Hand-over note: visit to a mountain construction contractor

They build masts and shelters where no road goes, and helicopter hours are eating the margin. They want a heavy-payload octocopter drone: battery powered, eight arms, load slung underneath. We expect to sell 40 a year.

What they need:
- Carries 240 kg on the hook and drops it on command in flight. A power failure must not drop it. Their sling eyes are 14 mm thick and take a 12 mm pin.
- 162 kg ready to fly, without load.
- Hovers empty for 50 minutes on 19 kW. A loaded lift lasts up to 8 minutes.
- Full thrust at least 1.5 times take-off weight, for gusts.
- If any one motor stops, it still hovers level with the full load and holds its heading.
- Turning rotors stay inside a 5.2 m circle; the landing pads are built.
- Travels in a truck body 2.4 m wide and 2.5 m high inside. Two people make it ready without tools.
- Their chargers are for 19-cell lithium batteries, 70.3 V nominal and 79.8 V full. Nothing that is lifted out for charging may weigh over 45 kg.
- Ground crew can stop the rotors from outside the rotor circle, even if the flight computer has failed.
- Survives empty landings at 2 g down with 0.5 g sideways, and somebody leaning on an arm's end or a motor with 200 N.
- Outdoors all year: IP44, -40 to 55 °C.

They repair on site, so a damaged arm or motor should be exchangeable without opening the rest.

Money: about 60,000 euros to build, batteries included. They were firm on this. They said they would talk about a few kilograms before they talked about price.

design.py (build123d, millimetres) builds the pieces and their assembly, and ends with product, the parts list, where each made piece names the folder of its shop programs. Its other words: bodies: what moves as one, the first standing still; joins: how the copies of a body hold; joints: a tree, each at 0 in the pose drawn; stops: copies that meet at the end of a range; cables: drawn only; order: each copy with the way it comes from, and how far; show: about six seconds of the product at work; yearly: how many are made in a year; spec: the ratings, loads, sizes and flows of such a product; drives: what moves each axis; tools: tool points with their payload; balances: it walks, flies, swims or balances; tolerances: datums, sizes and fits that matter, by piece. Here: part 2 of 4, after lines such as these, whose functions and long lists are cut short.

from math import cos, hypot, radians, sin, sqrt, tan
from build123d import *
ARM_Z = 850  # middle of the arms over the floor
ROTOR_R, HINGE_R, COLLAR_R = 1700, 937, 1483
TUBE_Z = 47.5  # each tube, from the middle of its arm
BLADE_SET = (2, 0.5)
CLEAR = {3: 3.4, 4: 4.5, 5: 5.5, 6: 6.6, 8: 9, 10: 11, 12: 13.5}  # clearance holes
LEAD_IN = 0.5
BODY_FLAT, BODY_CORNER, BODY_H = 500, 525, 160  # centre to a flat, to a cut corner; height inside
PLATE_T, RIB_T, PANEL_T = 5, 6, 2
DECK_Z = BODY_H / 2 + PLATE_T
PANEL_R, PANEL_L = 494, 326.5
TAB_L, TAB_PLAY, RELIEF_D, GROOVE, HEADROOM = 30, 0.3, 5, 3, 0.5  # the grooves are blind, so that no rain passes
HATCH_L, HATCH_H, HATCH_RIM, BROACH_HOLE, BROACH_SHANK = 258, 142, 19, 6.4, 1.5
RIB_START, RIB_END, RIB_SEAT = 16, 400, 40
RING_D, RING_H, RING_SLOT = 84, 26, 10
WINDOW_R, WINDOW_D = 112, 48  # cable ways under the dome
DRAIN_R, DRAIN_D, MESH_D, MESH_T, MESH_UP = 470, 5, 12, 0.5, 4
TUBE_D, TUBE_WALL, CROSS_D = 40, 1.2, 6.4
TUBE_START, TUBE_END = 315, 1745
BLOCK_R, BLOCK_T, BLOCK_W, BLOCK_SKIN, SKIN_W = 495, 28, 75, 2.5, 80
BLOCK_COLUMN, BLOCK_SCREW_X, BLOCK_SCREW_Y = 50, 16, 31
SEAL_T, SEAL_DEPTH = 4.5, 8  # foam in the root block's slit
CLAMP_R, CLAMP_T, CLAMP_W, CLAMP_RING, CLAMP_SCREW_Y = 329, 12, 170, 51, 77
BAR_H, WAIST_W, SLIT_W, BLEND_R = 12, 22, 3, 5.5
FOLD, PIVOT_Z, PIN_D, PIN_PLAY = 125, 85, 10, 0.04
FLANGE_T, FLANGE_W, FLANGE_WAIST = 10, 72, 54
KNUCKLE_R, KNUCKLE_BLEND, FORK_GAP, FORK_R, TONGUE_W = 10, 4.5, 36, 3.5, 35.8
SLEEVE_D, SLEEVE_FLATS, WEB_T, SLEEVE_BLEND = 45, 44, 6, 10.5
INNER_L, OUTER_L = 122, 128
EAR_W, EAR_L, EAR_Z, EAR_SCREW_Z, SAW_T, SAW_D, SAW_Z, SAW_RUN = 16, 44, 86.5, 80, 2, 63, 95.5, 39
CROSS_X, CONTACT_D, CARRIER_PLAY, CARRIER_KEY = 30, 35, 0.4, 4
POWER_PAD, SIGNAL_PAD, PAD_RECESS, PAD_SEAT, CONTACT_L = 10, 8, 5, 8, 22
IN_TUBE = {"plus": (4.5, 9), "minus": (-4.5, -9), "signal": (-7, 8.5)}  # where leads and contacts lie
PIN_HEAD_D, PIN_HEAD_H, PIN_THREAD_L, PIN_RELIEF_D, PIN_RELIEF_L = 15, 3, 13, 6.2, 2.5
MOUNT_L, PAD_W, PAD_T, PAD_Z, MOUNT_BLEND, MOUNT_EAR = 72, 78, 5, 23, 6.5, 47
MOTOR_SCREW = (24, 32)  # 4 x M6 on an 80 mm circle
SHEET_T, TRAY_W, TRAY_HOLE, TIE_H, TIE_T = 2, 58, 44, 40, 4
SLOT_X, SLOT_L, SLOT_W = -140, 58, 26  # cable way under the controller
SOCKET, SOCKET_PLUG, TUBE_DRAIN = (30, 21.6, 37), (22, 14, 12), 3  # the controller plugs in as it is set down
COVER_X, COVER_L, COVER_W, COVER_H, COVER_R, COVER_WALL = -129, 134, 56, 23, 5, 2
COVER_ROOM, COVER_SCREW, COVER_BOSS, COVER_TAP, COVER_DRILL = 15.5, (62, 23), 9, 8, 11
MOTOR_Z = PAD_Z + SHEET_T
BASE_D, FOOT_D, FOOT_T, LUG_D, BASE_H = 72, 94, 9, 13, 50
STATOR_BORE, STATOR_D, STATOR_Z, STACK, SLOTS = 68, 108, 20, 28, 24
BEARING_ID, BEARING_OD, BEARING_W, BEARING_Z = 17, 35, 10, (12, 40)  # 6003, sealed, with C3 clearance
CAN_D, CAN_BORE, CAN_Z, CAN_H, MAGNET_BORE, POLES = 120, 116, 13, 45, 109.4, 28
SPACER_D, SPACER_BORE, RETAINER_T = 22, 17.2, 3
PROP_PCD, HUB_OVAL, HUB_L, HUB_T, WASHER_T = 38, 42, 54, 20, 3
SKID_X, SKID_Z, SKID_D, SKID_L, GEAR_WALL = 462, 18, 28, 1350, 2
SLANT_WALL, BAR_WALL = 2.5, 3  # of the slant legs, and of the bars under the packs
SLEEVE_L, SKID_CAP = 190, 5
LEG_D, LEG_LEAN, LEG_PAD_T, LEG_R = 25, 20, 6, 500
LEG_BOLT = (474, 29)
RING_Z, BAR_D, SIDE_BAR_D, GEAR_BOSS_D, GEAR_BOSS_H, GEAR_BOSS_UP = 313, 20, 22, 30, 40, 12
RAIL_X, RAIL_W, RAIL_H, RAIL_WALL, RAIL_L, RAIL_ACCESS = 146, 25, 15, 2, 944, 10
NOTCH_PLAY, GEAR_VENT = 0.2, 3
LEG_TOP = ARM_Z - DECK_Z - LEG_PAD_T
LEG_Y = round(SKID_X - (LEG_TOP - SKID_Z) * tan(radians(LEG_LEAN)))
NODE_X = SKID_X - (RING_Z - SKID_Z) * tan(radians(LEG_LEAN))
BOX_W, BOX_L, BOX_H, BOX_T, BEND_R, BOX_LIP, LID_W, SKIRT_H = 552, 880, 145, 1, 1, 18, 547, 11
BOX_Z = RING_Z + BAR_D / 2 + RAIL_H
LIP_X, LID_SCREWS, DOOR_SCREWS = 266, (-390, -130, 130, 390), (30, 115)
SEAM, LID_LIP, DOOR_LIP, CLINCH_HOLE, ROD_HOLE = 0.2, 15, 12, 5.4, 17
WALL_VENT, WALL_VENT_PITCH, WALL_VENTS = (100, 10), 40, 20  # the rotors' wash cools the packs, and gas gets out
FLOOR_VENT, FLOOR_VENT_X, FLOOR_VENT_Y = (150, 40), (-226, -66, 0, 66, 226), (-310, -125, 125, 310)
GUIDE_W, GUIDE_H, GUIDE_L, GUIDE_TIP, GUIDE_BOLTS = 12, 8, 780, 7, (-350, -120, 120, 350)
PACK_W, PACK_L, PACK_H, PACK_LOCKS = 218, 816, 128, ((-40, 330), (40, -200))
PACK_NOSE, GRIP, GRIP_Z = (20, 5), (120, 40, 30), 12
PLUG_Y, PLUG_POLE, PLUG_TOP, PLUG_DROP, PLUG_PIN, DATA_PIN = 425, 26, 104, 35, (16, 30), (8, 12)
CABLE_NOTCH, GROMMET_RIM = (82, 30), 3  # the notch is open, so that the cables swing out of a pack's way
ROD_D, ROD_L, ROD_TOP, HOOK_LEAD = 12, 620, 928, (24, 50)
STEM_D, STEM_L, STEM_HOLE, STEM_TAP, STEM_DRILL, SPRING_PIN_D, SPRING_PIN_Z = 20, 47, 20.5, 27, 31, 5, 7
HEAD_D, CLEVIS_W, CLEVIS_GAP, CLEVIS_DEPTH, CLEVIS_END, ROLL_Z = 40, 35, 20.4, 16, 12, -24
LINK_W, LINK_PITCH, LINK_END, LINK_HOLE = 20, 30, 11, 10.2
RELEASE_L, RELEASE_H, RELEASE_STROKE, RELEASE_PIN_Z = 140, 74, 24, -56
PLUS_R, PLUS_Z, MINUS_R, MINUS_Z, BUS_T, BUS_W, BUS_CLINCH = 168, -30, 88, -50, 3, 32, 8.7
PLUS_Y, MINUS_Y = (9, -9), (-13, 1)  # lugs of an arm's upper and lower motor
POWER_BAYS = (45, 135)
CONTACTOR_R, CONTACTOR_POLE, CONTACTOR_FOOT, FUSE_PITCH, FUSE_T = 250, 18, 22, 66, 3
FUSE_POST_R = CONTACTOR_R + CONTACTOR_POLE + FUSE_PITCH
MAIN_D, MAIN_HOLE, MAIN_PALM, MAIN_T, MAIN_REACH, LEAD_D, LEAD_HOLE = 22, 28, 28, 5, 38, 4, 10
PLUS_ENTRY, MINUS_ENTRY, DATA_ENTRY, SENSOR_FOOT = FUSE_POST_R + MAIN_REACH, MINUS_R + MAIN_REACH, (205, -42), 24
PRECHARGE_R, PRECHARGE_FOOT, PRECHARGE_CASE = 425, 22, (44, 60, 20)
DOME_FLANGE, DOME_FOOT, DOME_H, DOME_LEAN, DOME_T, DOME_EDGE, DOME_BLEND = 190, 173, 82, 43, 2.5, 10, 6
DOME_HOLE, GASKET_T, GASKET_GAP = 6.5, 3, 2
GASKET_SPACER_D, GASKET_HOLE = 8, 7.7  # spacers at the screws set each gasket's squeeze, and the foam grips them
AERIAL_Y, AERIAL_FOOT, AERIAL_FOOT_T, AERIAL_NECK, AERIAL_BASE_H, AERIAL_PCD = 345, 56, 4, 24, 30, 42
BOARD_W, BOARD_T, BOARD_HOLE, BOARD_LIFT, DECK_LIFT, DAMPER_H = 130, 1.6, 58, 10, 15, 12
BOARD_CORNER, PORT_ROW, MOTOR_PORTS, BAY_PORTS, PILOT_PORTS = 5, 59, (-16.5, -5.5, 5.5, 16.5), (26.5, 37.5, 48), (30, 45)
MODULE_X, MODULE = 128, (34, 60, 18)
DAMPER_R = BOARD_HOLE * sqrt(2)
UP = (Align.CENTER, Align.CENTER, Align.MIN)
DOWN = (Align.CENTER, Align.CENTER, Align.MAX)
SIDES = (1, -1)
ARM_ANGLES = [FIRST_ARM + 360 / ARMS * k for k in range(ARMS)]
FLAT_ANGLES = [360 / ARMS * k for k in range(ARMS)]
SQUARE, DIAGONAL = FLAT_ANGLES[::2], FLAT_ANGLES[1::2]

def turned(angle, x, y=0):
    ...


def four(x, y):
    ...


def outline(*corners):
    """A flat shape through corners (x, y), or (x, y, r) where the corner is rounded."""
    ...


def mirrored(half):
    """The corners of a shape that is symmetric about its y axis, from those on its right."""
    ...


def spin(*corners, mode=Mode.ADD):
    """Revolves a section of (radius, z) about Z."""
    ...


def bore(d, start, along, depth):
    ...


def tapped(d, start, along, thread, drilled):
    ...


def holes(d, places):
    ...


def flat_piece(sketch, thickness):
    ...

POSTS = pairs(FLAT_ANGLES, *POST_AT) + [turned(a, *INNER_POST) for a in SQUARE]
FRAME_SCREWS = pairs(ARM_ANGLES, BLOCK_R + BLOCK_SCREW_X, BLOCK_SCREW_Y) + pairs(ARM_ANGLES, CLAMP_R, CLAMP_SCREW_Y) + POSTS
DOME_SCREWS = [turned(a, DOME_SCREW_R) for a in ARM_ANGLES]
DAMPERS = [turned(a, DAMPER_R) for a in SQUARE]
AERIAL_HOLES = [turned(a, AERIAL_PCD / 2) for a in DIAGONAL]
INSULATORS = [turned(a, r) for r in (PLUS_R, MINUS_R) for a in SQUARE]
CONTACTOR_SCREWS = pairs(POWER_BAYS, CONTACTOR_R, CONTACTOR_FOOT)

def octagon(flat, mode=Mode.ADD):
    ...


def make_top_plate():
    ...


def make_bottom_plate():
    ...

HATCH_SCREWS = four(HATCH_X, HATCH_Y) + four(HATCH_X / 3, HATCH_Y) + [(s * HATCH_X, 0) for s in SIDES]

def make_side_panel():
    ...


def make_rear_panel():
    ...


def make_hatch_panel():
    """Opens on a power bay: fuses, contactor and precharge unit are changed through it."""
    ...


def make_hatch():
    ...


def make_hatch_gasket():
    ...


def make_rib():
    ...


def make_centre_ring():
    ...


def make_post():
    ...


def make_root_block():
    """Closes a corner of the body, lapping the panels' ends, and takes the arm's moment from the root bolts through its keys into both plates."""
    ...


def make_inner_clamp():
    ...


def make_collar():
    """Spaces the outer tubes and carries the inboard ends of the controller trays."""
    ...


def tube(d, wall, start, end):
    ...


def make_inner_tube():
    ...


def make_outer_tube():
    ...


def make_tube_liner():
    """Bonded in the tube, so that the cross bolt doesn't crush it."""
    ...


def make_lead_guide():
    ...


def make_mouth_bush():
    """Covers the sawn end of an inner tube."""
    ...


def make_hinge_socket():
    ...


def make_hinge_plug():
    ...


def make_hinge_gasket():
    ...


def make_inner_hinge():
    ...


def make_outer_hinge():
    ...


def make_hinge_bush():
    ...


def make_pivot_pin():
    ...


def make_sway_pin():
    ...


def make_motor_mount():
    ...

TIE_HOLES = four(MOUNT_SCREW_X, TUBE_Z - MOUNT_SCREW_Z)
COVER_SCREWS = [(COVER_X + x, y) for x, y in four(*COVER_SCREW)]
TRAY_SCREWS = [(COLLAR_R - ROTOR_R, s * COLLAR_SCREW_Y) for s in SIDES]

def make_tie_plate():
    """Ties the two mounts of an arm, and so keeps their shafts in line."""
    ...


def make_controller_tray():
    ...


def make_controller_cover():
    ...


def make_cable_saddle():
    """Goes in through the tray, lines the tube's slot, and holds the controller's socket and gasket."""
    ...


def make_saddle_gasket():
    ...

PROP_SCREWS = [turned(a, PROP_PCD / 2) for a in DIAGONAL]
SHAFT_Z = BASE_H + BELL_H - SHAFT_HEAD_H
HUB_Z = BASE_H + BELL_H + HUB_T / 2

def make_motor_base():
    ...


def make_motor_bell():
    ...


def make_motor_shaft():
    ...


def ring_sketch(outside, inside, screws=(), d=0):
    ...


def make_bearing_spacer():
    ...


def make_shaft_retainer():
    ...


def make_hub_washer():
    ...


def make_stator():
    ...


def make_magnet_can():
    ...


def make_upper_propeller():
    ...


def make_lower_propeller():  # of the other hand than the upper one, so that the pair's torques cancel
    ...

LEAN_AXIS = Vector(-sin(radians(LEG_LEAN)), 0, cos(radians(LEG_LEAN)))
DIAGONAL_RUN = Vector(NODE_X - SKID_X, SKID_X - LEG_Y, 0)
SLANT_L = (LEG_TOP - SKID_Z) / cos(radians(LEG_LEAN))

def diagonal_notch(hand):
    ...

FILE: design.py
# Diameter, wall, length, and for each notch its place, the tube that it fits and that tube's direction
STRUTS = {"side leg": (LEG_D, GEAR_WALL, LEG_TOP - SKID_Z, [(0, SKID_D, (0, 0, 1))]),
          "slant leg": (LEG_D, SLANT_WALL, SLANT_L + LEG_D, [(0, SKID_D, (0, 0, 1))]),
          "cross bar": (BAR_D, BAR_WALL, 2 * NODE_X, [(0, LEG_D, (-LEAN_AXIS.X, 0, LEAN_AXIS.Z)), (2 * NODE_X, LEG_D, tuple(LEAN_AXIS))]),
          "side bar": (SIDE_BAR_D, GEAR_WALL, 2 * LEG_Y, [(0, LEG_D, (0, 0, 1)), (2 * LEG_Y, LEG_D, (0, 0, 1))]),
          "middle bar": (BAR_D, BAR_WALL, SKID_X, [(0, GEAR_BOSS_D, (0, 0, 1)), (SKID_X, SIDE_BAR_D, (0, 1, 0))]),
          "right diagonal": (BAR_D, GEAR_WALL, DIAGONAL_RUN.length, [(0, LEG_D, (0, 0, 1)), (DIAGONAL_RUN.length, LEG_D, diagonal_notch(1))]),
          "left diagonal": (BAR_D, GEAR_WALL, DIAGONAL_RUN.length, [(0, LEG_D, (0, 0, 1)), (DIAGONAL_RUN.length, LEG_D, diagonal_notch(-1))])}
VENT_X = 60


def strut(name):
    d, wall, length, notches = STRUTS[name]
    with BuildPart() as piece:
        tube(d, wall, 0, length)
        for x, mate, axis in notches:
            with Locations(Plane((x, 0, 0), z_dir=axis)):
                Cylinder((mate + NOTCH_PLAY) / 2, 4 * d, mode=Mode.SUBTRACT)
        bore(GEAR_VENT, (VENT_X, 0, 0), (0, 0, -1), d)
        if name == "slant leg":
            split(bisect_by=Plane((SLANT_L, 0, 0), z_dir=(*turned(LEG_LEAN, 1), 0)), keep=Keep.BOTTOM)
    return piece.part


def make_side_leg():
    return strut("side leg")


def make_slant_leg():
    return strut("slant leg")


def make_cross_bar():
    return strut("cross bar")


def make_side_bar():
    return strut("side bar")


def make_middle_bar():
    return strut("middle bar")


def make_right_diagonal():
    return strut("right diagonal")


def make_left_diagonal():
    return strut("left diagonal")


def make_skid():
    with BuildPart() as skid:
        tube(SKID_D, GEAR_WALL, -SKID_L / 2, SKID_L / 2)
    return skid.part


def make_skid_sleeve():
    with BuildPart() as sleeve:
        tube(2 * SKID_Z, SKID_Z - SKID_D / 2, -SLEEVE_L, 0)
    return sleeve.part


def make_rail():
    with BuildPart() as rail:
        with BuildSketch(Plane.YZ):
            Rectangle(RAIL_W, RAIL_H)
            Rectangle(RAIL_W - 2 * RAIL_WALL, RAIL_H - 2 * RAIL_WALL, mode=Mode.SUBTRACT)
        extrude(amount=RAIL_L / 2, both=True)
        for x in GUIDE_BOLTS:  # the screw's head passes the lower wall and bears on the upper one
            bore(CLEAR[5], (x, 0, 0), (0, 0, 1), RAIL_H)
            bore(RAIL_ACCESS, (x, 0, 0), (0, 0, -1), RAIL_H)
    return rail.part


def leg_pad_sketch():
    x, y = LEG_BOLT[0] - LEG_R, LEG_BOLT[1]
    half = [(x - 13, y + 13, 10), (x + 13, y + 13, 8), (0, 22, 8), (21, 19, 8)]
    with BuildSketch() as pad:
        add(outline(*half, *[(c[0], -c[1], c[2]) for c in reversed(half)]))
        holes(CLEAR[8], [(x, s * y) for s in SIDES])
    return pad.sketch


def make_leg_pad():
    return flat_piece(leg_pad_sketch(), LEG_PAD_T)


def make_rod_boss():
    with BuildPart() as boss:
        extrude(ring_sketch(GEAR_BOSS_D, STEM_HOLE), GEAR_BOSS_H)
        bore(SPRING_PIN_D, (0, -GEAR_BOSS_D, SPRING_PIN_Z), (0, 1, 0), 2 * GEAR_BOSS_D)
    return boss.part


# ======== Hook
HOOK_FORK = [(STEM_D / 2 - LEAD_IN, STEM_L), (STEM_D / 2, STEM_L - LEAD_IN), (STEM_D / 2, 0), (HEAD_D / 2, 0), (HEAD_D / 2, ROLL_Z - CLEVIS_END)]


def make_hook_fork():
    """Its stem is screwed on the load rod and pinned in the boss; its shoulder carries the middle of the battery's bars."""
    with BuildPart() as fork:
        spin((0, STEM_L), *HOOK_FORK, (0, ROLL_Z - CLEVIS_END))
        Box(CLEVIS_W, HEAD_D, 3 * STEM_L, mode=Mode.INTERSECT)
        with Locations((0, 0, ROLL_Z + CLEVIS_DEPTH)):
            Box(CLEVIS_GAP, HEAD_D, STEM_L, align=DOWN, mode=Mode.SUBTRACT)
        bore(PIN_D, (-HEAD_D / 2, 0, ROLL_Z), (1, 0, 0), HEAD_D)
        bore(SPRING_PIN_D, (0, -STEM_D, SPRING_PIN_Z), (0, 1, 0), 2 * STEM_D)
        tapped(ROD_D, (0, 0, STEM_L), (0, 0, -1), STEM_TAP, STEM_DRILL)
    return fork.part


def make_hook_link():
    with BuildPart() as link:
        with Locations((0, 0, LINK_END)):
            Box(LINK_W, LINK_W, LINK_PITCH + 2 * LINK_END, align=DOWN)
        bore(LINK_HOLE, (-LINK_W / 2, 0, 0), (1, 0, 0), LINK_W)
        bore(LINK_HOLE, (0, -LINK_W / 2, -LINK_PITCH), (0, 1, 0), LINK_W)
    return link.part


# ======== Battery box
BEND_OUT = BEND_R + BOX_T
LIP_GAP = BEND_OUT + BOX_T  # a flange stops this far from the face beside it
LID_HOLES = [(s * LIP_X, y) for s in SIDES for y in LID_SCREWS]
DOOR_HOLES = [(s * LIP_X, z) for s in SIDES for z in DOOR_SCREWS]
RAIL_BOLTS = [(s * RAIL_X, y) for s in SIDES for y in GUIDE_BOLTS]
LOCK_SCREWS = [(s * RAIL_X + x, y) for s in SIDES for x, y in PACK_LOCKS]
FLOOR_HOLES = (CLEAR[5], RAIL_BOLTS), (CLEAR[8], LOCK_SCREWS), (ROD_HOLE, [(0, 0)]), (LEAD_HOLE, [HOOK_LEAD])
FLOOR_VENTS = [(x, y) for x in FLOOR_VENT_X for y in FLOOR_VENT_Y]
WALL_VENT_Y = [WALL_VENT_PITCH * (k - (WALL_VENTS - 1) / 2) for k in range(WALL_VENTS)]
FRONT_H = BOX_H - BOX_T  # the front wall ends under the bend of the lid's skirt
LID_FRONT, LID_NUT = -BOX_L / 2 - SEAM - BOX_T, (0, BOX_H - LID_LIP / 2)
LIP_END = BOX_W / 2 - BOX_LIP - BOX_T
GROMMET_HALF = CABLE_NOTCH[0] / 2 + GROMMET_RIM
LID_LIPS = [(-LIP_END, -RAIL_X - GROMMET_HALF), (GROMMET_HALF - RAIL_X, RAIL_X - GROMMET_HALF), (RAIL_X + GROMMET_HALF, LIP_END)]
THUMB_SCREWS = [*DOOR_HOLES, LID_NUT]


def angle_strip(a, b):
    """The section of one bend, its outside corner at the origin, with legs a along x and b along y."""
    return outline((0, 0, BEND_OUT), (a, 0), (a, BOX_T), (BOX_T, BOX_T, BEND_R), (BOX_T, b), (0, b))


def vents_sketch(size, places):
    with BuildSketch() as vents:
        with Locations(*places):
            SlotOverall(*size, rotation=90)
    return vents.sketch


def make_battery_box():
    w, lip = BOX_W / 2, BOX_W / 2 - BOX_LIP
    wall = [(w, 0, BEND_OUT), (w, BOX_H, BEND_OUT), (lip, BOX_H), (lip, BOX_H - BOX_T), (w - BOX_T, BOX_H - BOX_T, BEND_R), (w - BOX_T, BOX_T, BEND_R)]
    with BuildPart() as box:
        extrude(Plane.XZ * outline(*mirrored(wall)), BOX_L / 2 - BEND_OUT, both=True)
        extrude(Plane.YZ * Pos(-BOX_L / 2, 0) * angle_strip(2 * BEND_OUT, FRONT_H), w - LIP_GAP, both=True)
        extrude(Plane.XZ.offset(BOX_L / 2) * outline(*mirrored([(w, LIP_GAP), (w, FRONT_H, BEND_OUT)])), BOX_T, dir=(0, 1, 0))
        with Locations((0, BOX_T + SEAM - BOX_L / 2, LIP_GAP)), GridLocations(BOX_W - BOX_T, 0, 2, 1):  # the side walls run on to the front wall
            Box(BOX_T, BEND_OUT, BOX_H - 2 * LIP_GAP, align=(Align.CENTER, Align.MIN, Align.MIN))
        with Locations((0, BOX_L / 2, 0)):  # and the floor to the door's gasket
            Box(2 * (w - LIP_GAP), 2 * BEND_OUT, BOX_T, align=(Align.CENTER, Align.MAX, Align.MIN))
        for place in (Pos(w, BOX_L / 2, LIP_GAP) * Rot(0, 0, 180), Pos(-w, BOX_L / 2, LIP_GAP) * Rot(180, 0, 0)):
            extrude(place * angle_strip(BOX_LIP, 2 * BEND_OUT), BOX_H - 2 * LIP_GAP, dir=(0, 0, 1))
        for d, places in FLOOR_HOLES:
            for x, y in places:
                bore(d, (x, y, 0), (0, 0, 1), BOX_T)
        extrude(vents_sketch(FLOOR_VENT, FLOOR_VENTS), BOX_T, dir=(0, 0, 1), mode=Mode.SUBTRACT)
        extrude(Plane.YZ * vents_sketch(WALL_VENT, [(y, BOX_H / 2) for y in WALL_VENT_Y]), w, both=True, mode=Mode.SUBTRACT)
        for x, y in LID_HOLES:
            bore(CLINCH_HOLE, (x, y, BOX_H), (0, 0, -1), BOX_T)
        for x, z in DOOR_HOLES:
            bore(CLINCH_HOLE, (x, BOX_L / 2, z), (0, -1, 0), BOX_T)
    return box.part


def lid_sketch():
    """The level part of the lid, between its bends."""
    with BuildSketch() as lid:
        add(outline(*mirrored([(LID_W / 2, LID_FRONT + BEND_OUT), (LID_W / 2, BOX_L / 2 - BEND_OUT)])))
        with Locations(*[(s * RAIL_X, BOX_L / 2) for s in SIDES]):
            RectangleRounded(CABLE_NOTCH[0], 2 * CABLE_NOTCH[1], 4, mode=Mode.SUBTRACT)
        holes(CLEAR[4], LID_HOLES)
        holes(ROD_HOLE, [(0, 0)])
        holes(LEAD_HOLE, [HOOK_LEAD])
    return lid.sketch


def make_box_lid():
    """Its skirt laps the front wall; its rear lips lie in line with those of the box, for the door's gasket."""
    with BuildPart() as lid:
        extrude(lid_sketch(), BOX_T, dir=(0, 0, 1))
        extrude(Plane.YZ * Pos(LID_FRONT, BOX_T) * Rot(0, 0, -90) * angle_strip(SKIRT_H, 2 * BEND_OUT), LID_W / 2, both=True)
        for start, end in LID_LIPS:
            extrude(Plane.YZ.offset(start) * Pos(BOX_L / 2, BOX_T) * Rot(0, 0, 180) * angle_strip(2 * BEND_OUT, LID_LIP), end - start, dir=(1, 0, 0))
        bore(CLINCH_HOLE, (LID_NUT[0], BOX_L / 2, LID_NUT[1] - BOX_H), (0, -1, 0), BOX_T)
    return lid.part


def make_box_door():
    """A shallow channel, stiff enough to press its gasket between the thumb screws."""
    half = [(BOX_H / 2, 0, BEND_OUT), (BOX_H / 2, DOOR_LIP), (BOX_H / 2 - BOX_T, DOOR_LIP), (BOX_H / 2 - BOX_T, BOX_T, BEND_R)]
    with BuildPart() as door:
        extrude(Plane.YZ * Pos(BOX_H / 2, 0) * outline(*mirrored(half)), LID_W / 2, both=True)
        for x, y in THUMB_SCREWS:
            bore(CLEAR[5], (x, y, 0), (0, 0, 1), BOX_T)
    return door.part


def door_gasket_sketch():
    with BuildSketch() as gasket:
        with Locations((0, BOX_H / 2)):
            RectangleRounded(LID_W, BOX_H, 2)
            RectangleRounded(2 * LIP_END, BOX_H - 2 * LID_LIP, 4, mode=Mode.SUBTRACT)
        holes(GASKET_HOLE, THUMB_SCREWS)
    return gasket.sketch


def make_door_gasket():
    return flat_piece(door_gasket_sketch(), GASKET_T)


def guide_sketch(play=0, start=-GUIDE_L / 2):
    half = [(GUIDE_L / 2, GUIDE_TIP / 2 + play), (GUIDE_L / 2 - 20, GUIDE_W / 2 + play), (start, GUIDE_W / 2 + play)]
    return outline(*half, *[(x, -y) for x, y in reversed(half)])


def make_pack_guide():
    """Leads a pack in, stops it over its screws, and is the nut of the screws that hold the box on its rails."""
    with BuildPart() as guide:
        extrude(guide_sketch(), GUIDE_H, dir=(0, 0, 1))
        for x in GUIDE_BOLTS:
            bore(5, (x, 0, 0), (0, 0, 1), GUIDE_H)
    return guide.part


# ======== Busbars
PLUS_BOLTS = [turned(a, PLUS_R, y) for a in ARM_ANGLES for y in PLUS_Y]
MINUS_BOLTS = [turned(a, MINUS_R, y) for a in ARM_ANGLES for y in MINUS_Y]
PLUS_FEEDS = [turned(a, CONTACTOR_R - CONTACTOR_POLE) for a in POWER_BAYS]
MINUS_FEEDS = [turned(a, MINUS_R) for a in POWER_BAYS]


def plus_busbar_sketch():
    with BuildSketch() as bar:
        Circle(PLUS_R + BUS_W / 2)
        for a in POWER_BAYS:
            with Locations(Rot(0, 0, a)):
                RectangleRounded(CONTACTOR_R - 4, 1.5 * BUS_W, 10, align=(Align.MIN, Align.CENTER))
        Circle(PLUS_R - BUS_W / 2, mode=Mode.SUBTRACT)
        holes(CLEAR[6], INSULATORS[:4])
        holes(BUS_CLINCH, PLUS_BOLTS)
        holes(CLEAR[10], PLUS_FEEDS)
    return bar.sketch


def make_plus_busbar():
    return flat_piece(plus_busbar_sketch(), BUS_T)


def minus_busbar_sketch():
    with BuildSketch() as bar:
        add(ring_sketch(2 * MINUS_R + BUS_W, 2 * MINUS_R - BUS_W, INSULATORS[4:], CLEAR[6]))
        holes(BUS_CLINCH, MINUS_BOLTS)
        holes(CLEAR[10], MINUS_FEEDS)
    return bar.sketch


def make_minus_busbar():
    return flat_piece(minus_busbar_sketch(), BUS_T)


# ======== Dome, aerial bases, board and deck
def dome_form(skin):
    """The forming tool (skin 0), or the outside of the sheet that lies on it."""
    with BuildPart() as form:
        with BuildSketch(Plane.XY.offset(skin)):
            octagon(DOME_FOOT + skin * tan(radians(90 - DOME_LEAN) / 2))
        extrude(amount=DOME_H, taper=DOME_LEAN)
        fillet(form.edges().filter_by_position(Axis.Z, skin + 1, 2 * DOME_H), DOME_EDGE + skin)
        with Locations((0, 0, skin)):
            Box(2 * DOME_FLANGE + 40, 2 * DOME_FLANGE + 40, 10, align=DOWN)
        foot = form.faces().filter_by(Plane.XY).sort_by(Axis.Z)[1].inner_wires()[0]
        fillet(foot.edges(), DOME_BLEND - skin)
    return form.part


def dome_flange_sketch():
    with BuildSketch() as flange:
        octagon(DOME_FLANGE)
        fillet(flange.vertices(), 20)
        holes(DOME_HOLE, DOME_SCREWS)
    return flange.sketch


def make_dome():
    outside, tool = dome_form(DOME_T), dome_form(0)
    with BuildPart() as dome:
        add(outside)
        add(tool, mode=Mode.SUBTRACT)
        extrude(dome_flange_sketch(), 2 * DOME_H, dir=(0, 0, 1), mode=Mode.INTERSECT)
    return dome.part


def gasket_sketch():
    with BuildSketch() as gasket:
        add(dome_flange_sketch())
        octagon(DOME_FOOT + 2, mode=Mode.SUBTRACT)
    return gasket.sketch


def make_dome_gasket():
    return flat_piece(gasket_sketch(), GASKET_T)


AERIAL_BASE = [(AERIAL_FOOT / 2, 0), (AERIAL_FOOT / 2, AERIAL_FOOT_T - LEAD_IN), (AERIAL_FOOT / 2 - LEAD_IN, AERIAL_FOOT_T), (AERIAL_NECK / 2 + 3, AERIAL_FOOT_T),
               (AERIAL_NECK / 2, AERIAL_FOOT_T + 8), (AERIAL_NECK / 2, AERIAL_BASE_H - 1), (AERIAL_NECK / 2 - 1, AERIAL_BASE_H)]


def make_aerial_base():
    with BuildPart() as base:
        spin(*AERIAL_BASE, (6, AERIAL_BASE_H), (6, 0))
        for x, y in AERIAL_HOLES:
            bore(CLEAR[3], (x, y, 0), (0, 0, 1), AERIAL_FOOT_T)
    return base.part


def make_distribution_board():
    with BuildPart() as board:
        with BuildSketch():
            RectangleRounded(BOARD_W, BOARD_W, BOARD_CORNER)
            holes(3.2, four(BOARD_HOLE, BOARD_HOLE))
        extrude(amount=BOARD_T)
    return board.part


def deck_sketch():
    tip, root, half = DAMPER_R + 8, 34, 8
    corners = [(*turned(a, x, y), r) for a in SQUARE for x, y, r in ((tip, -half, 5), (tip, half, 5), (root, root, 12))]
    with BuildSketch() as deck:
        add(outline(*corners))
        holes(CLEAR[3], DAMPERS)
    return deck.sketch


def make_avionics_deck():
    return flat_piece(deck_sketch(), PANEL_T)


# ======== Standard fasteners
def socket(key, top, depth):
    with BuildSketch(Plane.XY.offset(top)) as section:
        RegularPolygon(key / 2, 6, major_radius=False)
    extrude(section.sketch, -depth, mode=Mode.SUBTRACT)


def make_cap_screw(d, length):  # ISO 4762
    head, key = {3: (5.5, 2.5), 4: (7, 3), 5: (8.5, 4), 6: (10, 5), 8: (13, 6), 10: (16, 8)}[d]
    with BuildPart() as screw:
        spin((0, d), (head / 2, d), (head / 2, 0), (d / 2, 0), (d / 2, -length), (0, -length))
        socket(key, d, d / 2)
    return screw.part


def make_button_screw(d, length):  # ISO 7380
    head, key = {3: (5.7, 2), 4: (7.6, 2.5), 5: (9.5, 3), 6: (10.5, 4), 8: (14, 5), 10: (17.5, 6)}[d]
    high = 0.55 * d
    with BuildPart() as screw:
        spin((0, high), (0.65 * key, high), (head / 2, 0.2 * high), (head / 2, 0), (d / 2, 0), (d / 2, -length), (0, -length))
        socket(key, high, high / 2)
    return screw.part


def make_flange_screw(d, length):  # ISO 7380-2, M6
    with BuildPart() as screw:
        add(make_button_screw(d, length))
        Cylinder(6.8, 1.2, align=UP)
    return screw.part


def make_shoulder_screw():  # ISO 7379, M8
    r = (PIN_D - PIN_PLAY) / 2
    with BuildPart() as screw:
        spin((0, 7), (8, 7), (8, 0), (r, 0), (r, -CLEVIS_W), (4, -CLEVIS_W), (4, -CLEVIS_W - PIN_THREAD_L), (0, -CLEVIS_W - PIN_THREAD_L))
        socket(5, 7, 4)
    return screw.part


def hexagon(flats, height):
    with BuildSketch() as section:
        RegularPolygon(flats / 2, 6, major_radius=False)
    extrude(section.sketch, height)


NUTS = {3: (5.5, 2.4, 4), 6: (10, 5.2, 7), 8: (13, 6.8, 9.2), 10: (16, 8.4, 11.4), 12: (18, 10.8, 14.4)}  # across flats, height, height with insert


def make_nut(d, lock=True):  # ISO 10511, ISO 4032
    flats, height, overall = NUTS[d]
    with BuildPart() as nut:
        hexagon(flats, height)
        if lock:
            Cylinder(0.45 * flats, overall, align=UP)
        Cylinder(d / 2, 3 * d, align=UP, mode=Mode.SUBTRACT)
    return nut.part


def turned_part(*section):
    with BuildPart() as piece:
        spin(*section)
    return piece.part


def make_clinch_nut(d, hole, outside, height):
    return turned_part((d / 2, -0.9), (hole / 2, -0.9), (hole / 2, 0), (outside / 2, 0), (outside / 2, height), (d / 2, height))


def make_anchor_nut():
    return turned_part((4, 0), (14, 0), (14, 1.2), (6.5, 1.2), (5.5, 11), (4, 11))


def make_broaching_nut():
    r = BROACH_HOLE / 2 + 0.04  # its knurl cuts into the laminate
    return turned_part((2, -BROACH_SHANK), (r, -BROACH_SHANK), (r, 0), (4.35, 0), (4.35, 2), (2, 2))


def make_spacer(length, stud=0):
    with BuildPart() as spacer:
        hexagon(5.5, length)
        bore(3, (0, 0, length), (0, 0, -1), 7 if stud else length)
        if stud:
            Cylinder(1.5, stud, align=DOWN)
    return spacer.part


# ======== Bought units, by their outsides
def make_grommet(hole, bore_d, wall):
    r = hole / 2
    return turned_part((bore_d / 2, 2), (r + 2, 2), (r + 2, 0), (r, 0), (r, -wall), (r + 0.7, -wall), (r - 0.5, -wall - 2), (bore_d / 2, -wall - 2))


def make_drain_mesh():
    """A thimble of wire mesh; its wall is glued in the drain, and its rim under the plate."""
    r = DRAIN_D / 2
    return turned_part((0, MESH_UP), (r, MESH_UP), (r, 0), (MESH_D / 2, 0), (MESH_D / 2, -MESH_T), (r - MESH_T, -MESH_T), (r - MESH_T, MESH_UP - MESH_T), (0, MESH_UP - MESH_T))


def make_twin_grommet():
    """Stays on a pack's cables. Its groove slides onto the lid from behind, and the door shuts it in."""
    width, depth = CABLE_NOTCH
    with BuildPart() as grommet:
        for over, z, height in ((GROMMET_RIM, -LID_LIP, LID_LIP - BOX_T), (0.2, -BOX_T, BOX_T), (GROMMET_RIM, 0, GROMMET_RIM)):
            half = [(width / 2 + over, -depth - over, 4), (width / 2 + over, 0)]
            extrude(Pos(0, 0, z) * outline(*mirrored(half)), height, dir=(0, 0, 1))
        for d, x in ((MAIN_D, PLUG_POLE), (MAIN_D, -PLUG_POLE), (LEAD_D, 0)):
            bore(d, (x, PLUG_Y - BOX_L / 2, -LID_LIP), (0, 0, 1), 2 * LID_LIP)
    return grommet.part


PLUS_H, MINUS_H = BODY_H / 2 + PLUS_Z, BODY_H / 2 + MINUS_Z
PLUS_POST, MINUS_POST, FUSE_POST = (18, PLUS_H, 6, 18), (18, MINUS_H, 6, 14), (26, PLUS_H, 10, 18)  # across, high, thread and its depth


def make_insulator(outside, height, d, depth):
    with BuildPart() as post:
        Cylinder(outside / 2, height, align=UP)
        bore(d, (0, 0, 0), (0, 0, 1), depth)
        bore(d, (0, 0, height), (0, 0, -1), depth)
    return post.part


def make_lug(d, barrel, palm, thick, reach):
    with BuildPart() as lug:
        with BuildSketch():
            SlotCenterPoint((reach / 4, 0), (0, 0), palm)
            Circle(CLEAR[d] / 2, mode=Mode.SUBTRACT)
        extrude(amount=thick)
        with Locations(Plane((reach / 2, 0, barrel / 2 + 0.3), z_dir=(1, 0, 0))):
            Cylinder(barrel / 2, reach / 2, align=UP)
    return lug.part


MOTOR_LUG, MOTOR_FUSE, FEED_LUG, FEED_FUSE = (6, 9, 12, 2, 30), (6, 14, 14, 2, 56), (10, 4, 17, 1, 28), (10, 10, 17, 1, 60)


def make_battery_lug():
    with BuildPart() as lug:
        with BuildSketch():
            SlotCenterPoint((MAIN_REACH / 2, 0), (0, 0), MAIN_PALM)
            Circle(CLEAR[10] / 2, mode=Mode.SUBTRACT)
        extrude(amount=MAIN_T)
        with Locations((MAIN_REACH, 0)):
            Cylinder(MAIN_D / 2 + 1, MAIN_D, align=DOWN)
    return lug.part


def make_contactor():
    with BuildPart() as contactor:
        Cylinder(33, PLUS_H - 4, align=UP)
        with GridLocations(2 * CONTACTOR_POLE, 0, 2, 1):
            Cylinder(11, PLUS_H, align=UP)
        Box(3, 40, PLUS_H + 8, align=UP)
        for s in SIDES:
            bore(10, (s * CONTACTOR_POLE, 0, PLUS_H), (0, 0, -1), 16)
            bore(6, (0, s * CONTACTOR_FOOT, 0), (0, 0, 1), 15)
    return contactor.part


def make_fuse():
    with BuildPart() as fuse:
        with BuildSketch():
            SlotCenterToCenter(FUSE_PITCH, MAIN_PALM)
            holes(CLEAR[10], [(s * FUSE_PITCH / 2, 0) for s in SIDES])
        extrude(amount=FUSE_T)
        with Locations((0, 0, FUSE_T / 2)):
            Cylinder(20, 30, rotation=(0, 90, 0))
    return fuse.part


def make_current_sensor():
    with BuildPart() as sensor:
        with BuildSketch():
            RectangleRounded(42, 2 * SENSOR_FOOT + 10, 6)
            Circle(MAIN_HOLE / 2 + 1.5, mode=Mode.SUBTRACT)
        extrude(amount=16)
        for s in SIDES:
            bore(4, (0, s * SENSOR_FOOT, 0), (0, 0, 1), 10)
    return sensor.part


def make_case(length, width, height, corner=3):
    with BuildPart() as case:
        with BuildSketch():
            RectangleRounded(length, width, corner)
        extrude(amount=height)
    return case.part


def make_precharge_unit():
    with BuildPart() as case:
        add(make_case(*PRECHARGE_CASE))
        for s in SIDES:
            bore(4, (0, s * PRECHARGE_FOOT, 0), (0, 0, 1), 10)
    return case.part


def keyed_plug_sketch(play):
    """The controller's plug; its cut corner lets it in one way only."""
    x, y = SOCKET_PLUG[0] / 2 + play, SOCKET_PLUG[1] / 2 + play
    return outline((x, y - 4), (x - 4, y), (-x, y), (-x, -y), (x, -y))


def make_controller_socket():
    with BuildPart() as body:
        with Locations((0, 0, -SOCKET[2])):
            add(make_case(*SOCKET, 4))
        extrude(keyed_plug_sketch(0.1), SOCKET_PLUG[2], dir=(0, 0, -1), mode=Mode.SUBTRACT)
    return body.part


def make_motor_controller():
    with BuildPart() as case:
        add(make_case(112, 48, COVER_ROOM))
        extrude(Pos(SLOT_X - COVER_X, 0) * keyed_plug_sketch(0), SOCKET_PLUG[2], dir=(0, 0, -1))
    return case.part


POLES_OF_PACK = {"plus": (PLUG_POLE, PLUG_PIN, 1), "minus": (-PLUG_POLE, PLUG_PIN, -1), "data": (0, DATA_PIN, 1)}  # place, pin, side of its key


def keyed_pin(at, pole, mode=Mode.ADD):
    _, (d, length), side = POLES_OF_PACK[pole]
    with BuildSketch(Plane(at, x_dir=(1, 0, 0), z_dir=(0, -1, 0))) as section:
        Circle(d / 2)
        with Locations((0, side * d / 2)):
            Rectangle(d / 4, d / 4)
    extrude(section.sketch, length, mode=mode)


def make_battery_pack():
    """Its nose is tapered, each end has a grip, and its groove is shut at the rear: it goes in one way only, and stops on the guide."""
    (width, depth, height), end = GRIP, PACK_L / 2
    with BuildPart() as pack:
        with BuildSketch(Plane.XZ):
            RectangleRounded(PACK_W, PACK_H, 8, align=(Align.CENTER, Align.MIN))
        extrude(amount=end, both=True)
        nose = pack.faces().sort_by(Axis.Y)[0]
        chamfer(nose.edges(), PACK_NOSE[1], PACK_NOSE[0], reference=nose)
        extrude(Rot(0, 0, 90) * guide_sketch(0.5, -end), GUIDE_H + 1, dir=(0, 0, 1), mode=Mode.SUBTRACT)
        grip = [(end, 0), (end, height), (end - 12, height), (end - 12, height + 12), (end - depth, height + 12), (end - depth, 0)]
        for s in SIDES:
            extrude(Plane.YZ * outline(*[(s * y, GRIP_Z + z) for y, z in grip]), width / 2, both=True, mode=Mode.SUBTRACT)
        for x, y in PACK_LOCKS:
            bore(8, (x, y, 0), (0, 0, 1), 18)
        for pole, (x, *_) in POLES_OF_PACK.items():
            keyed_pin((x, end, PLUG_TOP - PLUG_DROP), pole, Mode.SUBTRACT)
    return pack.part


def make_battery_plug(pole, width, height, depth):
    with BuildPart() as plug:
        with BuildSketch(Plane.XZ):
            RectangleRounded(width, height, width / 4, align=(Align.CENTER, Align.MAX))
        extrude(amount=-depth)
        keyed_pin((0, 0, -PLUG_DROP), pole)
    return plug.part


def make_knob_screw(d, length, knob, high):
    return turned_part((0, high), (knob / 2 - 1, high), (knob / 2, high - 1), (knob / 2, high - 7), (d, high - 8), (d, 0), (d / 2, 0), (d / 2, -length), (0, -length))


def make_release_body():
    with BuildPart() as body:
        side = mirrored([(8, RELEASE_PIN_Z + 20, 6), (8, -RELEASE_H), (RELEASE_L / 2, -RELEASE_H, 6), (RELEASE_L / 2, -CLEVIS_DEPTH, 6), (CLEVIS_END, -CLEVIS_DEPTH),
                         (CLEVIS_END, CLEVIS_END, CLEVIS_END - 1)])
        extrude(Plane.XZ * outline(*side), CLEVIS_W / 2, both=True)
        Box(RELEASE_L, CLEVIS_GAP, 2 * CLEVIS_DEPTH, mode=Mode.SUBTRACT)
        bore(PIN_D, (0, -CLEVIS_W / 2, 0), (0, 1, 0), CLEVIS_W)
        bore(12.1, (-16, 0, RELEASE_PIN_Z), (1, 0, 0), 50 + RELEASE_STROKE + 1)
    return body.part


def make_lock_pin():  # its balls stand out beyond the fork until the button is pressed; they aren't drawn
    r = (PIN_D - PIN_PLAY) / 2
    return turned_part((0, 16), (3, 16), (3, 13), (8, 13), (8, 9), (6, 6), (7, 0), (r, 0), (r, -FLANGE_W - 6), (r - 1, -FLANGE_W - 7), (0, -FLANGE_W - 7))


def make_contact(d, sprung):
    """A fixed pad deep in its collar, out of a finger's reach, or a plunger as it lies pressed on its pad; z runs in from the mating face."""
    r, barrel = d / 2, d / 2 - 0.75
    nose = [(0, -PAD_RECESS), (0.55 * r, -PAD_RECESS), (0.55 * r, 0), (r, 0)] if sprung else [(0, PAD_RECESS), (0.8 * r, PAD_RECESS), (0.8 * r, 0), (r, 0)]
    return turned_part(*nose, (r, PAD_SEAT), (barrel, PAD_SEAT), (barrel, CONTACT_L), (0, CONTACT_L))


def make_lamp():
    with BuildPart() as lamp:
        spin((0, -12), (TUBE_D / 2 - TUBE_WALL - 0.1, -12), (TUBE_D / 2 - TUBE_WALL - 0.1, 0), (TUBE_D / 2, 0), (TUBE_D / 2, 22, 12), (0, 22))
    return lamp.part


def make_stop_switch():
    return turned_part((0, 24), (16, 24, 6), (16, 14), (9, 12), (9, 4), (14, 4), (14, 0), (11, 0), (11, -12), (10, -12), (10, -40), (0, -40))


def make_switch_nut():
    with BuildPart() as nut:
        hexagon(27, 5)
        bore(22, (0, 0, 0), (0, 0, 1), 5)
    return nut.part

def make_aerial():
    return turned_part((0, 110), (3, 110), (4.5, 80), (10, 68), (10, 0), (6, 0), (6, -16), (0, -16))


def make_damper():
    with BuildPart() as damper:
        spin((0, DAMPER_H), (5, DAMPER_H), (4, DAMPER_H / 2), (5, 0), (1.5, 0), (1.5, -6), (0, -6))
        bore(3, (0, 0, DAMPER_H), (0, 0, -1), 7)
    return damper.part


def make_skid_cap():
    plug = SKID_D / 2 - GEAR_WALL + 0.3
    return turned_part((0, SKID_CAP), (SKID_Z - 1, SKID_CAP, 3), (SKID_Z - 1, 0), (plug, 0), (plug, -13), (plug - 1, -15), (0, -15))


# ======== Where everything sits
def facing(at, way):
    """A place whose z points the given way."""
    return Plane(at, z_dir=way).location


FLIP = Rot(180, 0, 0)
MIDDLE = Pos(0, 0, ARM_Z)
ROOF, FLOOR, BELLY = ARM_Z + DECK_Z, ARM_Z - BODY_H / 2, ARM_Z - DECK_Z
ARM = [Rot(0, 0, a) * MIDDLE for a in ARM_ANGLES]
TUBES = [arm * Pos(0, 0, s * TUBE_Z) * Rot(90 - 90 * s, 0, 0) for arm in ARM for s in SIDES]  # upper, lower, arm by arm
UNITS = [t * Pos(ROTOR_R, 0, 0) for t in TUBES]
MOTORS = [u * Pos(0, 0, MOTOR_Z) for u in UNITS]
ROTORS = [m * Rot(0, 0, SIDES[i % 2] * BLADE_SET[i % 2]) for i, m in enumerate(MOTORS)]
INNER = [arm * Pos(HINGE_R, 0, 0) * Rot(0, 0, 180) for arm in ARM]
OUTER = [arm * Pos(HINGE_R, 0, 0) for arm in ARM]
BAYS = [Rot(0, 0, a) * MIDDLE for a in POWER_BAYS]
PANELS = {a: Rot(0, 0, a) * Pos(0, 0, ARM_Z - HEADROOM / 2) * Plane.YZ.offset(PANEL_R - PANEL_T / 2).location for a in FLAT_ANGLES}
PLAIN_SIDES, HATCHES = [a for a in FLAT_ANGLES if a not in (90, *POWER_BAYS)], [PANELS[a] for a in POWER_BAYS]
SQUEEZE = (GASKET_T - GASKET_GAP) / 2  # of a gasket, from each side
RINGS = (PLUS_R, PLUS_Z), (MINUS_R, MINUS_Z)
TERMINALS = (FUSE_POST_R, PLUS_Z + FUSE_T), (MINUS_R, MINUS_Z + BUS_T)  # radius and height of the face under a battery lug
POLES_OF_CONTACTOR = (CONTACTOR_R + CONTACTOR_POLE, PLUS_Z + FUSE_T), (CONTACTOR_R - CONTACTOR_POLE, PLUS_Z + BUS_T)
FEEDS = [[b * Pos(FUSE_POST_R, 0, PLUS_Z + FUSE_T + MAIN_T) * Rot(0, 0, -115), *[b * Pos(r, 0, z) * Rot(0, 0, 90) for r, z in POLES_OF_CONTACTOR]]
         for b in BAYS]  # in each bay: to the board, and from both poles to the precharge unit
FEED_RETURNS = [b * Pos(MINUS_R, 0, MINUS_Z + BUS_T + MAIN_T) * Rot(0, 0, 180) for b in BAYS]
PLUS_LUGS, MINUS_LUGS = ([a * Pos(r, y, z + BUS_T) for a in ARM for y in across] for (r, z), across in zip(RINGS, (PLUS_Y, MINUS_Y)))
SOCKETS, PLUGS = ([t * Plane((HINGE_R, 0, 0), x_dir=(0, s, 0), z_dir=(s, 0, 0)).location for t in TUBES] for s in (-1, 1))  # on the mating faces
CORNERS = [(1, 1), (-1, -1), (-1, 1), (1, -1)]
BOX = Pos(0, 0, BOX_Z)
DOORWAY = BOX * Plane.XZ.location * Rot(0, 180, 0) * Pos(0, 0, BOX_L / 2)
LID_TOP = BOX_Z + BOX_H + BOX_T
PACKS = [BOX * Pos(s * RAIL_X, 0, BOX_T) for s in SIDES]
PACK_PLUGS = {pole: [p * Pos(x, PACK_L / 2, PLUG_TOP) for p in PACKS] for pole, (x, *_) in POLES_OF_PACK.items()}
BOARD_Z = ROOF + BOARD_LIFT
DAMPER_Z = BOARD_Z + BOARD_T + DECK_LIFT
AVIONICS_Z = DAMPER_Z + DAMPER_H + PANEL_T
BOSS_Z = RING_Z + GEAR_BOSS_UP - GEAR_BOSS_H
RING_FOOT = ARM_Z + RIB_SEAT - RING_SLOT
LINK = Pos(0, 0, BOSS_Z + ROLL_Z)
RELEASE = LINK * Pos(0, 0, -LINK_PITCH)
ROOT_BOLT_X = BLOCK_R + BLOCK_SCREW_X
X, Y, Z = Vector(1, 0, 0), Vector(0, 1, 0), Vector(0, 0, 1)


def on(places, z, flip=False):
    return [Pos(x, y, z) * (FLIP if flip else Location()) for x, y in places]


def lying(at, along, up):
    return Plane(at, x_dir=along, z_dir=up).location


if __name__ == "__main__":
    top_plate, bottom_plate, side_panel, rear_panel = make_top_plate(), make_bottom_plate(), make_side_panel(), make_rear_panel()
    hatch_panel, hatch, hatch_gasket, slit_seal = make_hatch_panel(), make_hatch(), make_hatch_gasket(), Box(SEAL_DEPTH, SEAL_T, 2 * TUBE_Z - TUBE_D)
    rib, centre_ring, post, root_block, inner_clamp = make_rib(), make_centre_ring(), make_post(), make_root_block(), make_inner_clamp()
    inner_tube, outer_tube, liner, collar = make_inner_tube(), make_outer_tube(), make_tube_liner(), make_collar()
    inner_hinge, outer_hinge, bush = make_inner_hinge(), make_outer_hinge(), make_hinge_bush()
    pivot_pin, sway_pin, lock_pin = make_pivot_pin(), make_sway_pin(), make_lock_pin()
    mount, tie_plate, tray, cover, saddle = make_motor_mount(), make_tie_plate(), make_controller_tray(), make_controller_cover(), make_cable_saddle()
    base, bell, shaft, spacer, retainer = make_motor_base(), make_motor_bell(), make_motor_shaft(), make_bearing_spacer(), make_shaft_retainer()
    stator, can, washer = make_stator(), make_magnet_can(), make_hub_washer()
    upper_propeller, lower_propeller, lamp = make_upper_propeller(), make_lower_propeller(), make_lamp()
    inner_ring = flat_piece(ring_sketch(22.8, BEARING_ID), BEARING_W)
    outer_ring = flat_piece(ring_sketch(BEARING_OD, 23.3), BEARING_W)
    controller, controller_socket, saddle_gasket = make_motor_controller(), make_controller_socket(), make_saddle_gasket()
    lead_guide, mouth_bush, hinge_socket, hinge_plug, hinge_gasket = make_lead_guide(), make_mouth_bush(), make_hinge_socket(), make_hinge_plug(), make_hinge_gasket()
    power_pad, power_plunger, signal_pad, signal_plunger = (make_contact(d, sprung) for d in (POWER_PAD, SIGNAL_PAD) for sprung in (False, True))
    skid, skid_sleeve, skid_cap, side_leg, slant_leg = make_skid(), make_skid_sleeve(), make_skid_cap(), make_side_leg(), make_slant_leg()
    cross_bar, side_bar, middle_bar, rail, leg_pad = make_cross_bar(), make_side_bar(), make_middle_bar(), make_rail(), make_leg_pad()
    right_diagonal, left_diagonal, guide, aerial_base, aerial = make_right_diagonal(), make_left_diagonal(), make_pack_guide(), make_aerial_base(), make_aerial()
    pack, contactor, fuse, sensor = make_battery_pack(), make_contactor(), make_fuse(), make_current_sensor()
    plus_plug, minus_plug, data_plug = make_battery_plug("plus", 36, 56, 30), make_battery_plug("minus", 36, 56, 30), make_battery_plug("data", 12, 44, 22)
    motor_lug, motor_fuse, main_lug, bus_nut = make_lug(*MOTOR_LUG), make_lug(*MOTOR_FUSE), make_battery_lug(), make_clinch_nut(6, BUS_CLINCH, 11, 4)
    plus_post, minus_post, fuse_post = make_insulator(*PLUS_POST), make_insulator(*MINUS_POST), make_insulator(*FUSE_POST)
    feed_lug, feed_fuse, precharge_unit = make_lug(*FEED_LUG), make_lug(*FEED_FUSE), make_precharge_unit()
    window_grommet, body_grommet, twin_grommet = make_grommet(WINDOW_D, 44, PLATE_T), make_grommet(MAIN_HOLE, MAIN_D, PLATE_T), make_twin_grommet()
    box_grommet, rod_grommet, lead_grommet = make_grommet(LEAD_HOLE, LEAD_D, BOX_T), make_grommet(ROD_HOLE, ROD_D, BOX_T), make_grommet(LEAD_HOLE, LEAD_D, PLATE_T)
    floor_grommet, drain_mesh = make_grommet(ROD_HOLE, ROD_D, PLATE_T), make_drain_mesh()
    dome_sleeve = flat_piece(ring_sketch(DOME_HOLE - 0.5, CLEAR[4] - 0.3), PLATE_T - BROACH_SHANK + GASKET_GAP + DOME_T)
    gasket_spacer, anchor_nut, broaching_nut = flat_piece(ring_sketch(GASKET_SPACER_D, 4.3), GASKET_GAP), make_anchor_nut(), make_broaching_nut()
    clinch_nut, board_spacer, deck_spacer, damper = make_clinch_nut(4, CLINCH_HOLE, 7.9, 2), make_spacer(BOARD_LIFT), make_spacer(DECK_LIFT, 5), make_damper()
    pack_screw, door_screw, module = make_knob_screw(8, 16, 32, 12), make_knob_screw(4, 8, 18, DOOR_LIP + 14), make_case(*MODULE)
    cap = {size: make_cap_screw(*size) for size in ((3, 16), (4, 10), (5, 10), (5, 16), (5, 20), (5, 35), (6, 12), (6, 16), (6, 55), (6, 60), (8, 25), (10, 16), (10, 25))}
    button = {size: make_button_screw(*size) for size in ((3, 8), (3, 10), (4, 6), (4, 8), (4, 12), (6, 16), (8, 16), (10, 16))}
    nut, rod_nut, flange_screw, shoulder_screw = {d: make_nut(d) for d in NUTS}, make_nut(ROD_D, lock=False), make_flange_screw(6, 16), make_shoulder_screw()
    assembly = Compound(children=[
        Pos(0, 0, BELLY) * bottom_plate,  # Bottom plate-1
        Pos(0, 0, ROOF - PLATE_T) * top_plate,  # Top plate-1
        *[PANELS[a] * side_panel for a in PLAIN_SIDES],  # Side panel
        PANELS[90] * rear_panel,  # Rear panel-1
        PANELS[90] * Pos(0, 0, PANEL_T) * make_stop_switch(),  # Stop button-1
        PANELS[90] * FLIP * make_switch_nut(),  # Stop button nut-1
        *[h * hatch_panel for h in HATCHES],  # Hatch panel
        *[h * p * broaching_nut for h in HATCHES for p in on(HATCH_SCREWS, 0, True)],  # Hatch nut
        *[h * Pos(0, 0, PANEL_T) * hatch_gasket for h in HATCHES],  # Hatch gasket
        *[h * p * gasket_spacer for h in HATCHES for p in on(HATCH_SCREWS, PANEL_T)],  # Hatch spacer
        *[h * Pos(0, 0, PANEL_T + GASKET_GAP) * hatch for h in HATCHES],  # Hatch
        *[h * p * button[4, 8] for h in HATCHES for p in on(HATCH_SCREWS, 2 * PANEL_T + GASKET_GAP)],  # Hatch screw, thread lock
        *[Rot(0, 0, a) * MIDDLE * Plane.XZ.offset(-RIB_T / 2).location * rib for a in SQUARE],  # Rib
        Pos(0, 0, RING_FOOT) * centre_ring,  # Centre ring-1
        *[p * post for p in on(POSTS, ARM_Z)],  # Post
        *[a * Pos(BLOCK_R, 0, 0) * root_block for a in ARM],  # Root block
        *[a * Pos(BLOCK_R + BLOCK_T - SEAL_DEPTH / 2, 0, 0) * slit_seal for a in ARM],  # Slit seal
        *[a * Pos(CLAMP_R, 0, 0) * inner_clamp for a in ARM],  # Inner clamp
        *[p * flange_screw for p in on(FRAME_SCREWS, ROOF)],  # Top screw, thread lock
        *[p * flange_screw for p in on(FRAME_SCREWS + INSULATORS + CONTACTOR_SCREWS, BELLY, True)],  # Bottom screw, thread lock
        *[a * facing((x, WAIST_W / 2, 0), Y) * cap[5, 20] for a in ARM for x in (CLAMP_R, ROOT_BOLT_X, COLLAR_R)],  # Clamp screw, thread lock

        *[t * Pos(TUBE_START, 0, 0) * inner_tube for t in TUBES],  # Inner tube
        *[t * Pos(HINGE_R + FLANGE_T, 0, 0) * outer_tube for t in TUBES],  # Outer tube
        *[t * Pos(x, 0, 0) * Rot(0, 90, 0) * liner for t in TUBES for x in (ROOT_BOLT_X, HINGE_R - CROSS_X, HINGE_R + CROSS_X)],  # Tube liner
        *[a * facing((ROOT_BOLT_X, BLOCK_COLUMN / 2, s * TUBE_Z), Y) * cap[6, 60] for a in ARM for s in SIDES],  # Root bolt
        *[a * facing((ROOT_BOLT_X, -BLOCK_COLUMN / 2, s * TUBE_Z), -Y) * nut[6] for a in ARM for s in SIDES],  # Root nut
        *[h * facing((x, SLEEVE_FLATS / 2, s * TUBE_Z), Y) * cap[6, 55] for h in OUTER for s in SIDES for x in (-CROSS_X, CROSS_X)],  # Cross bolt
        *[h * facing((x, -SLEEVE_FLATS / 2, s * TUBE_Z), -Y) * nut[6] for h in OUTER for s in SIDES for x in (-CROSS_X, CROSS_X)],  # Cross nut
        *[h * inner_hinge for h in INNER],  # Inner hinge
        *[h * outer_hinge for h in OUTER],  # Outer hinge
        *[h * facing((INNER_L - EAR_L / 2, EAR_W / 2, s * EAR_SCREW_Z), Y) * cap[5, 16] for h in INNER for s in SIDES],  # Inner sleeve screw, thread lock
        *[h * facing((OUTER_L - EAR_L / 2, EAR_W / 2, s * EAR_SCREW_Z), Y) * cap[5, 16] for h in OUTER for s in SIDES],  # Outer sleeve screw, thread lock
        *[h * facing((0, k * TONGUE_W / 2, s * PIVOT_Z), Y * k) * bush for h in OUTER for s in SIDES for k in SIDES],  # Hinge bush
        *[h * facing((0, FLANGE_W / 2, PIVOT_Z), Y) * pivot_pin for h in OUTER],  # Pivot pin
        *[h * facing((0, -FLANGE_W / 2, PIVOT_Z), -Y) * nut[8] for h in OUTER],  # Pivot nut
        *[h * facing((0, FLANGE_W / 2, -PIVOT_Z), Y) * lock_pin for h in OUTER],  # Lock pin
        *[h * facing((0, 0, 0), X) * sway_pin for h in OUTER],  # Sway pin
        *[t * lying((ROOT_BOLT_X, 0, 0), Y, X) * lead_guide for t in TUBES],  # Lead guide
        *[t * facing((TUBE_START, 0, 0), X) * mouth_bush for t in TUBES],  # Mouth bush
        *[p * Pos(0, 0, CROSS_X) * hinge_socket for p in SOCKETS],  # Hinge socket
        *[p * Pos(-IN_TUBE[pole][0], IN_TUBE[pole][1]) * power_pad for p in SOCKETS for pole in ("plus", "minus")],  # Socket contact
        *[p * Pos(-IN_TUBE["signal"][0], IN_TUBE["signal"][1]) * signal_pad for p in SOCKETS],  # Socket insert
        *[p * Pos(0, 0, CROSS_X) * hinge_plug for p in PLUGS],  # Hinge plug
        *[p * Pos(*IN_TUBE[pole]) * power_plunger for p in PLUGS for pole in ("plus", "minus")],  # Plug contact
        *[p * Pos(*IN_TUBE["signal"]) * signal_plunger for p in PLUGS],  # Plug insert
        *[p * Pos(0, 0, GASKET_GAP - GASKET_T) * hinge_gasket for p in PLUGS],  # Hinge gasket
        *[a * Pos(COLLAR_R, 0, 0) * collar for a in ARM],  # Collar

        *[u * Rot(0, 0, 180 * (i % 2)) * mount for i, u in enumerate(UNITS)],  # Motor mount
        *[a * lying((ROTOR_R, EAR_W / 2, 0), X, Y) * tie_plate for a in ARM],  # Tie plate
        *[a * facing((ROTOR_R + x, EAR_W / 2 + TIE_T, z), Y) * cap[5, 20] for a in ARM for x, z in TIE_HOLES],  # Mount screw, thread lock
        *[u * Pos(0, 0, PAD_Z) * tray for u in UNITS],  # Controller tray
        *[u * p * cap[4, 10] for u in UNITS for p in on(TRAY_SCREWS, MOTOR_Z)],  # Tray screw, thread lock
        *[u * Pos(SLOT_X, 0, 0) * saddle for u in UNITS],  # Cable saddle
        *[u * Pos(SLOT_X, 0, PAD_Z) * controller_socket for u in UNITS],  # Controller socket
        *[u * Pos(SLOT_X, 0, PAD_Z) * saddle_gasket for u in UNITS],  # Saddle gasket
        *[m * Pos(COVER_X, 0, 0) * controller for m in MOTORS],  # Motor controller
        *[m * Pos(COVER_X, 0, 0) * cover for m in MOTORS],  # Controller cover
        *[u * p * button[3, 8] for u in UNITS for p in on(COVER_SCREWS, PAD_Z, True)],  # Cover screw, thread lock
        *[t * facing((TUBE_END, 0, 0), X) * lamp for t in TUBES],  # Navigation lamp
        *[m * base for m in MOTORS],  # Motor base
        *[u * p * cap[6, 16] for u in UNITS for p in on(four(*MOTOR_SCREW), PAD_Z - PAD_T, True)],  # Motor screw, thread lock
        *[m * Pos(0, 0, STATOR_Z) * stator for m in MOTORS],  # Motor stator
        *[m * Pos(0, 0, z) * outer_ring for m in MOTORS for z in BEARING_Z],  # Bearing outer ring
        *[r * Pos(0, 0, z) * inner_ring for r in ROTORS for z in BEARING_Z],  # Bearing inner ring
        *[r * Pos(0, 0, BEARING_Z[0] + BEARING_W) * spacer for r in ROTORS],  # Bearing spacer
        *[r * Pos(0, 0, CAN_Z) * can for r in ROTORS],  # Motor rotor
        *[r * Pos(0, 0, BASE_H) * bell for r in ROTORS],  # Motor bell
        *[r * Pos(0, 0, SHAFT_Z) * shaft for r in ROTORS],  # Motor shaft
        *[r * Pos(0, 0, BEARING_Z[0] - RETAINER_T) * retainer for r in ROTORS],  # Shaft retainer
        *[r * Pos(0, 0, BEARING_Z[0] - RETAINER_T) * FLIP * button[8, 16] for r in ROTORS],  # Shaft screw, thread lock
        *[r * Pos(0, 0, HUB_Z) * Rot(0, 0, 90) * upper_propeller for r in ROTORS[::2]],  # Upper propeller
        *[r * Pos(0, 0, HUB_Z) * Rot(180, 0, 90) * lower_propeller for r in ROTORS[1::2]],  # Lower propeller
        *[r * Pos(0, 0, HUB_Z + HUB_T / 2) * washer for r in ROTORS],  # Hub washer
        *[r * p * cap[5, 35] for r in ROTORS for p in on(PROP_SCREWS, HUB_Z + HUB_T / 2 + WASHER_T)],  # Hub screw, thread lock

        *[lying((s * SKID_X, 0, SKID_Z), Y, Z) * skid for s in SIDES],  # Skid
        *[lying((i * SKID_X, j * SKID_L / 2, SKID_Z), Y * j, Z) * skid_sleeve for i, j in CORNERS],  # Skid sleeve
        *[facing((i * SKID_X, j * SKID_L / 2, SKID_Z), Y * j) * skid_cap for i, j in CORNERS],  # Skid cap
        *[lying((i * SKID_X, j * LEG_Y, SKID_Z), Z, Y * j) * side_leg for i, j in CORNERS],  # Side leg
        *[lying((i * SKID_X, j * SKID_X, SKID_Z), (i * LEAN_AXIS.X, 0, LEAN_AXIS.Z), Y * i) * slant_leg for i, j in CORNERS],  # Slant leg
        *[Pos(-NODE_X, s * SKID_X, RING_Z) * cross_bar for s in SIDES],  # Cross bar
        *[lying((s * SKID_X, -LEG_Y, RING_Z), Y, Z) * side_bar for s in SIDES],  # Side bar
        *[lying((0, 0, RING_Z), X * s, Z) * middle_bar for s in SIDES],  # Middle bar
        *[lying((i * SKID_X, j * LEG_Y, RING_Z), (i * DIAGONAL_RUN.X, j * DIAGONAL_RUN.Y, 0), Z) * right_diagonal for i, j in CORNERS[:2]],  # Right diagonal
        *[lying((i * SKID_X, j * LEG_Y, RING_Z), (i * DIAGONAL_RUN.X, j * DIAGONAL_RUN.Y, 0), Z) * left_diagonal for i, j in CORNERS[2:]],  # Left diagonal
        Pos(0, 0, BOSS_Z) * make_rod_boss(),  # Rod boss-1
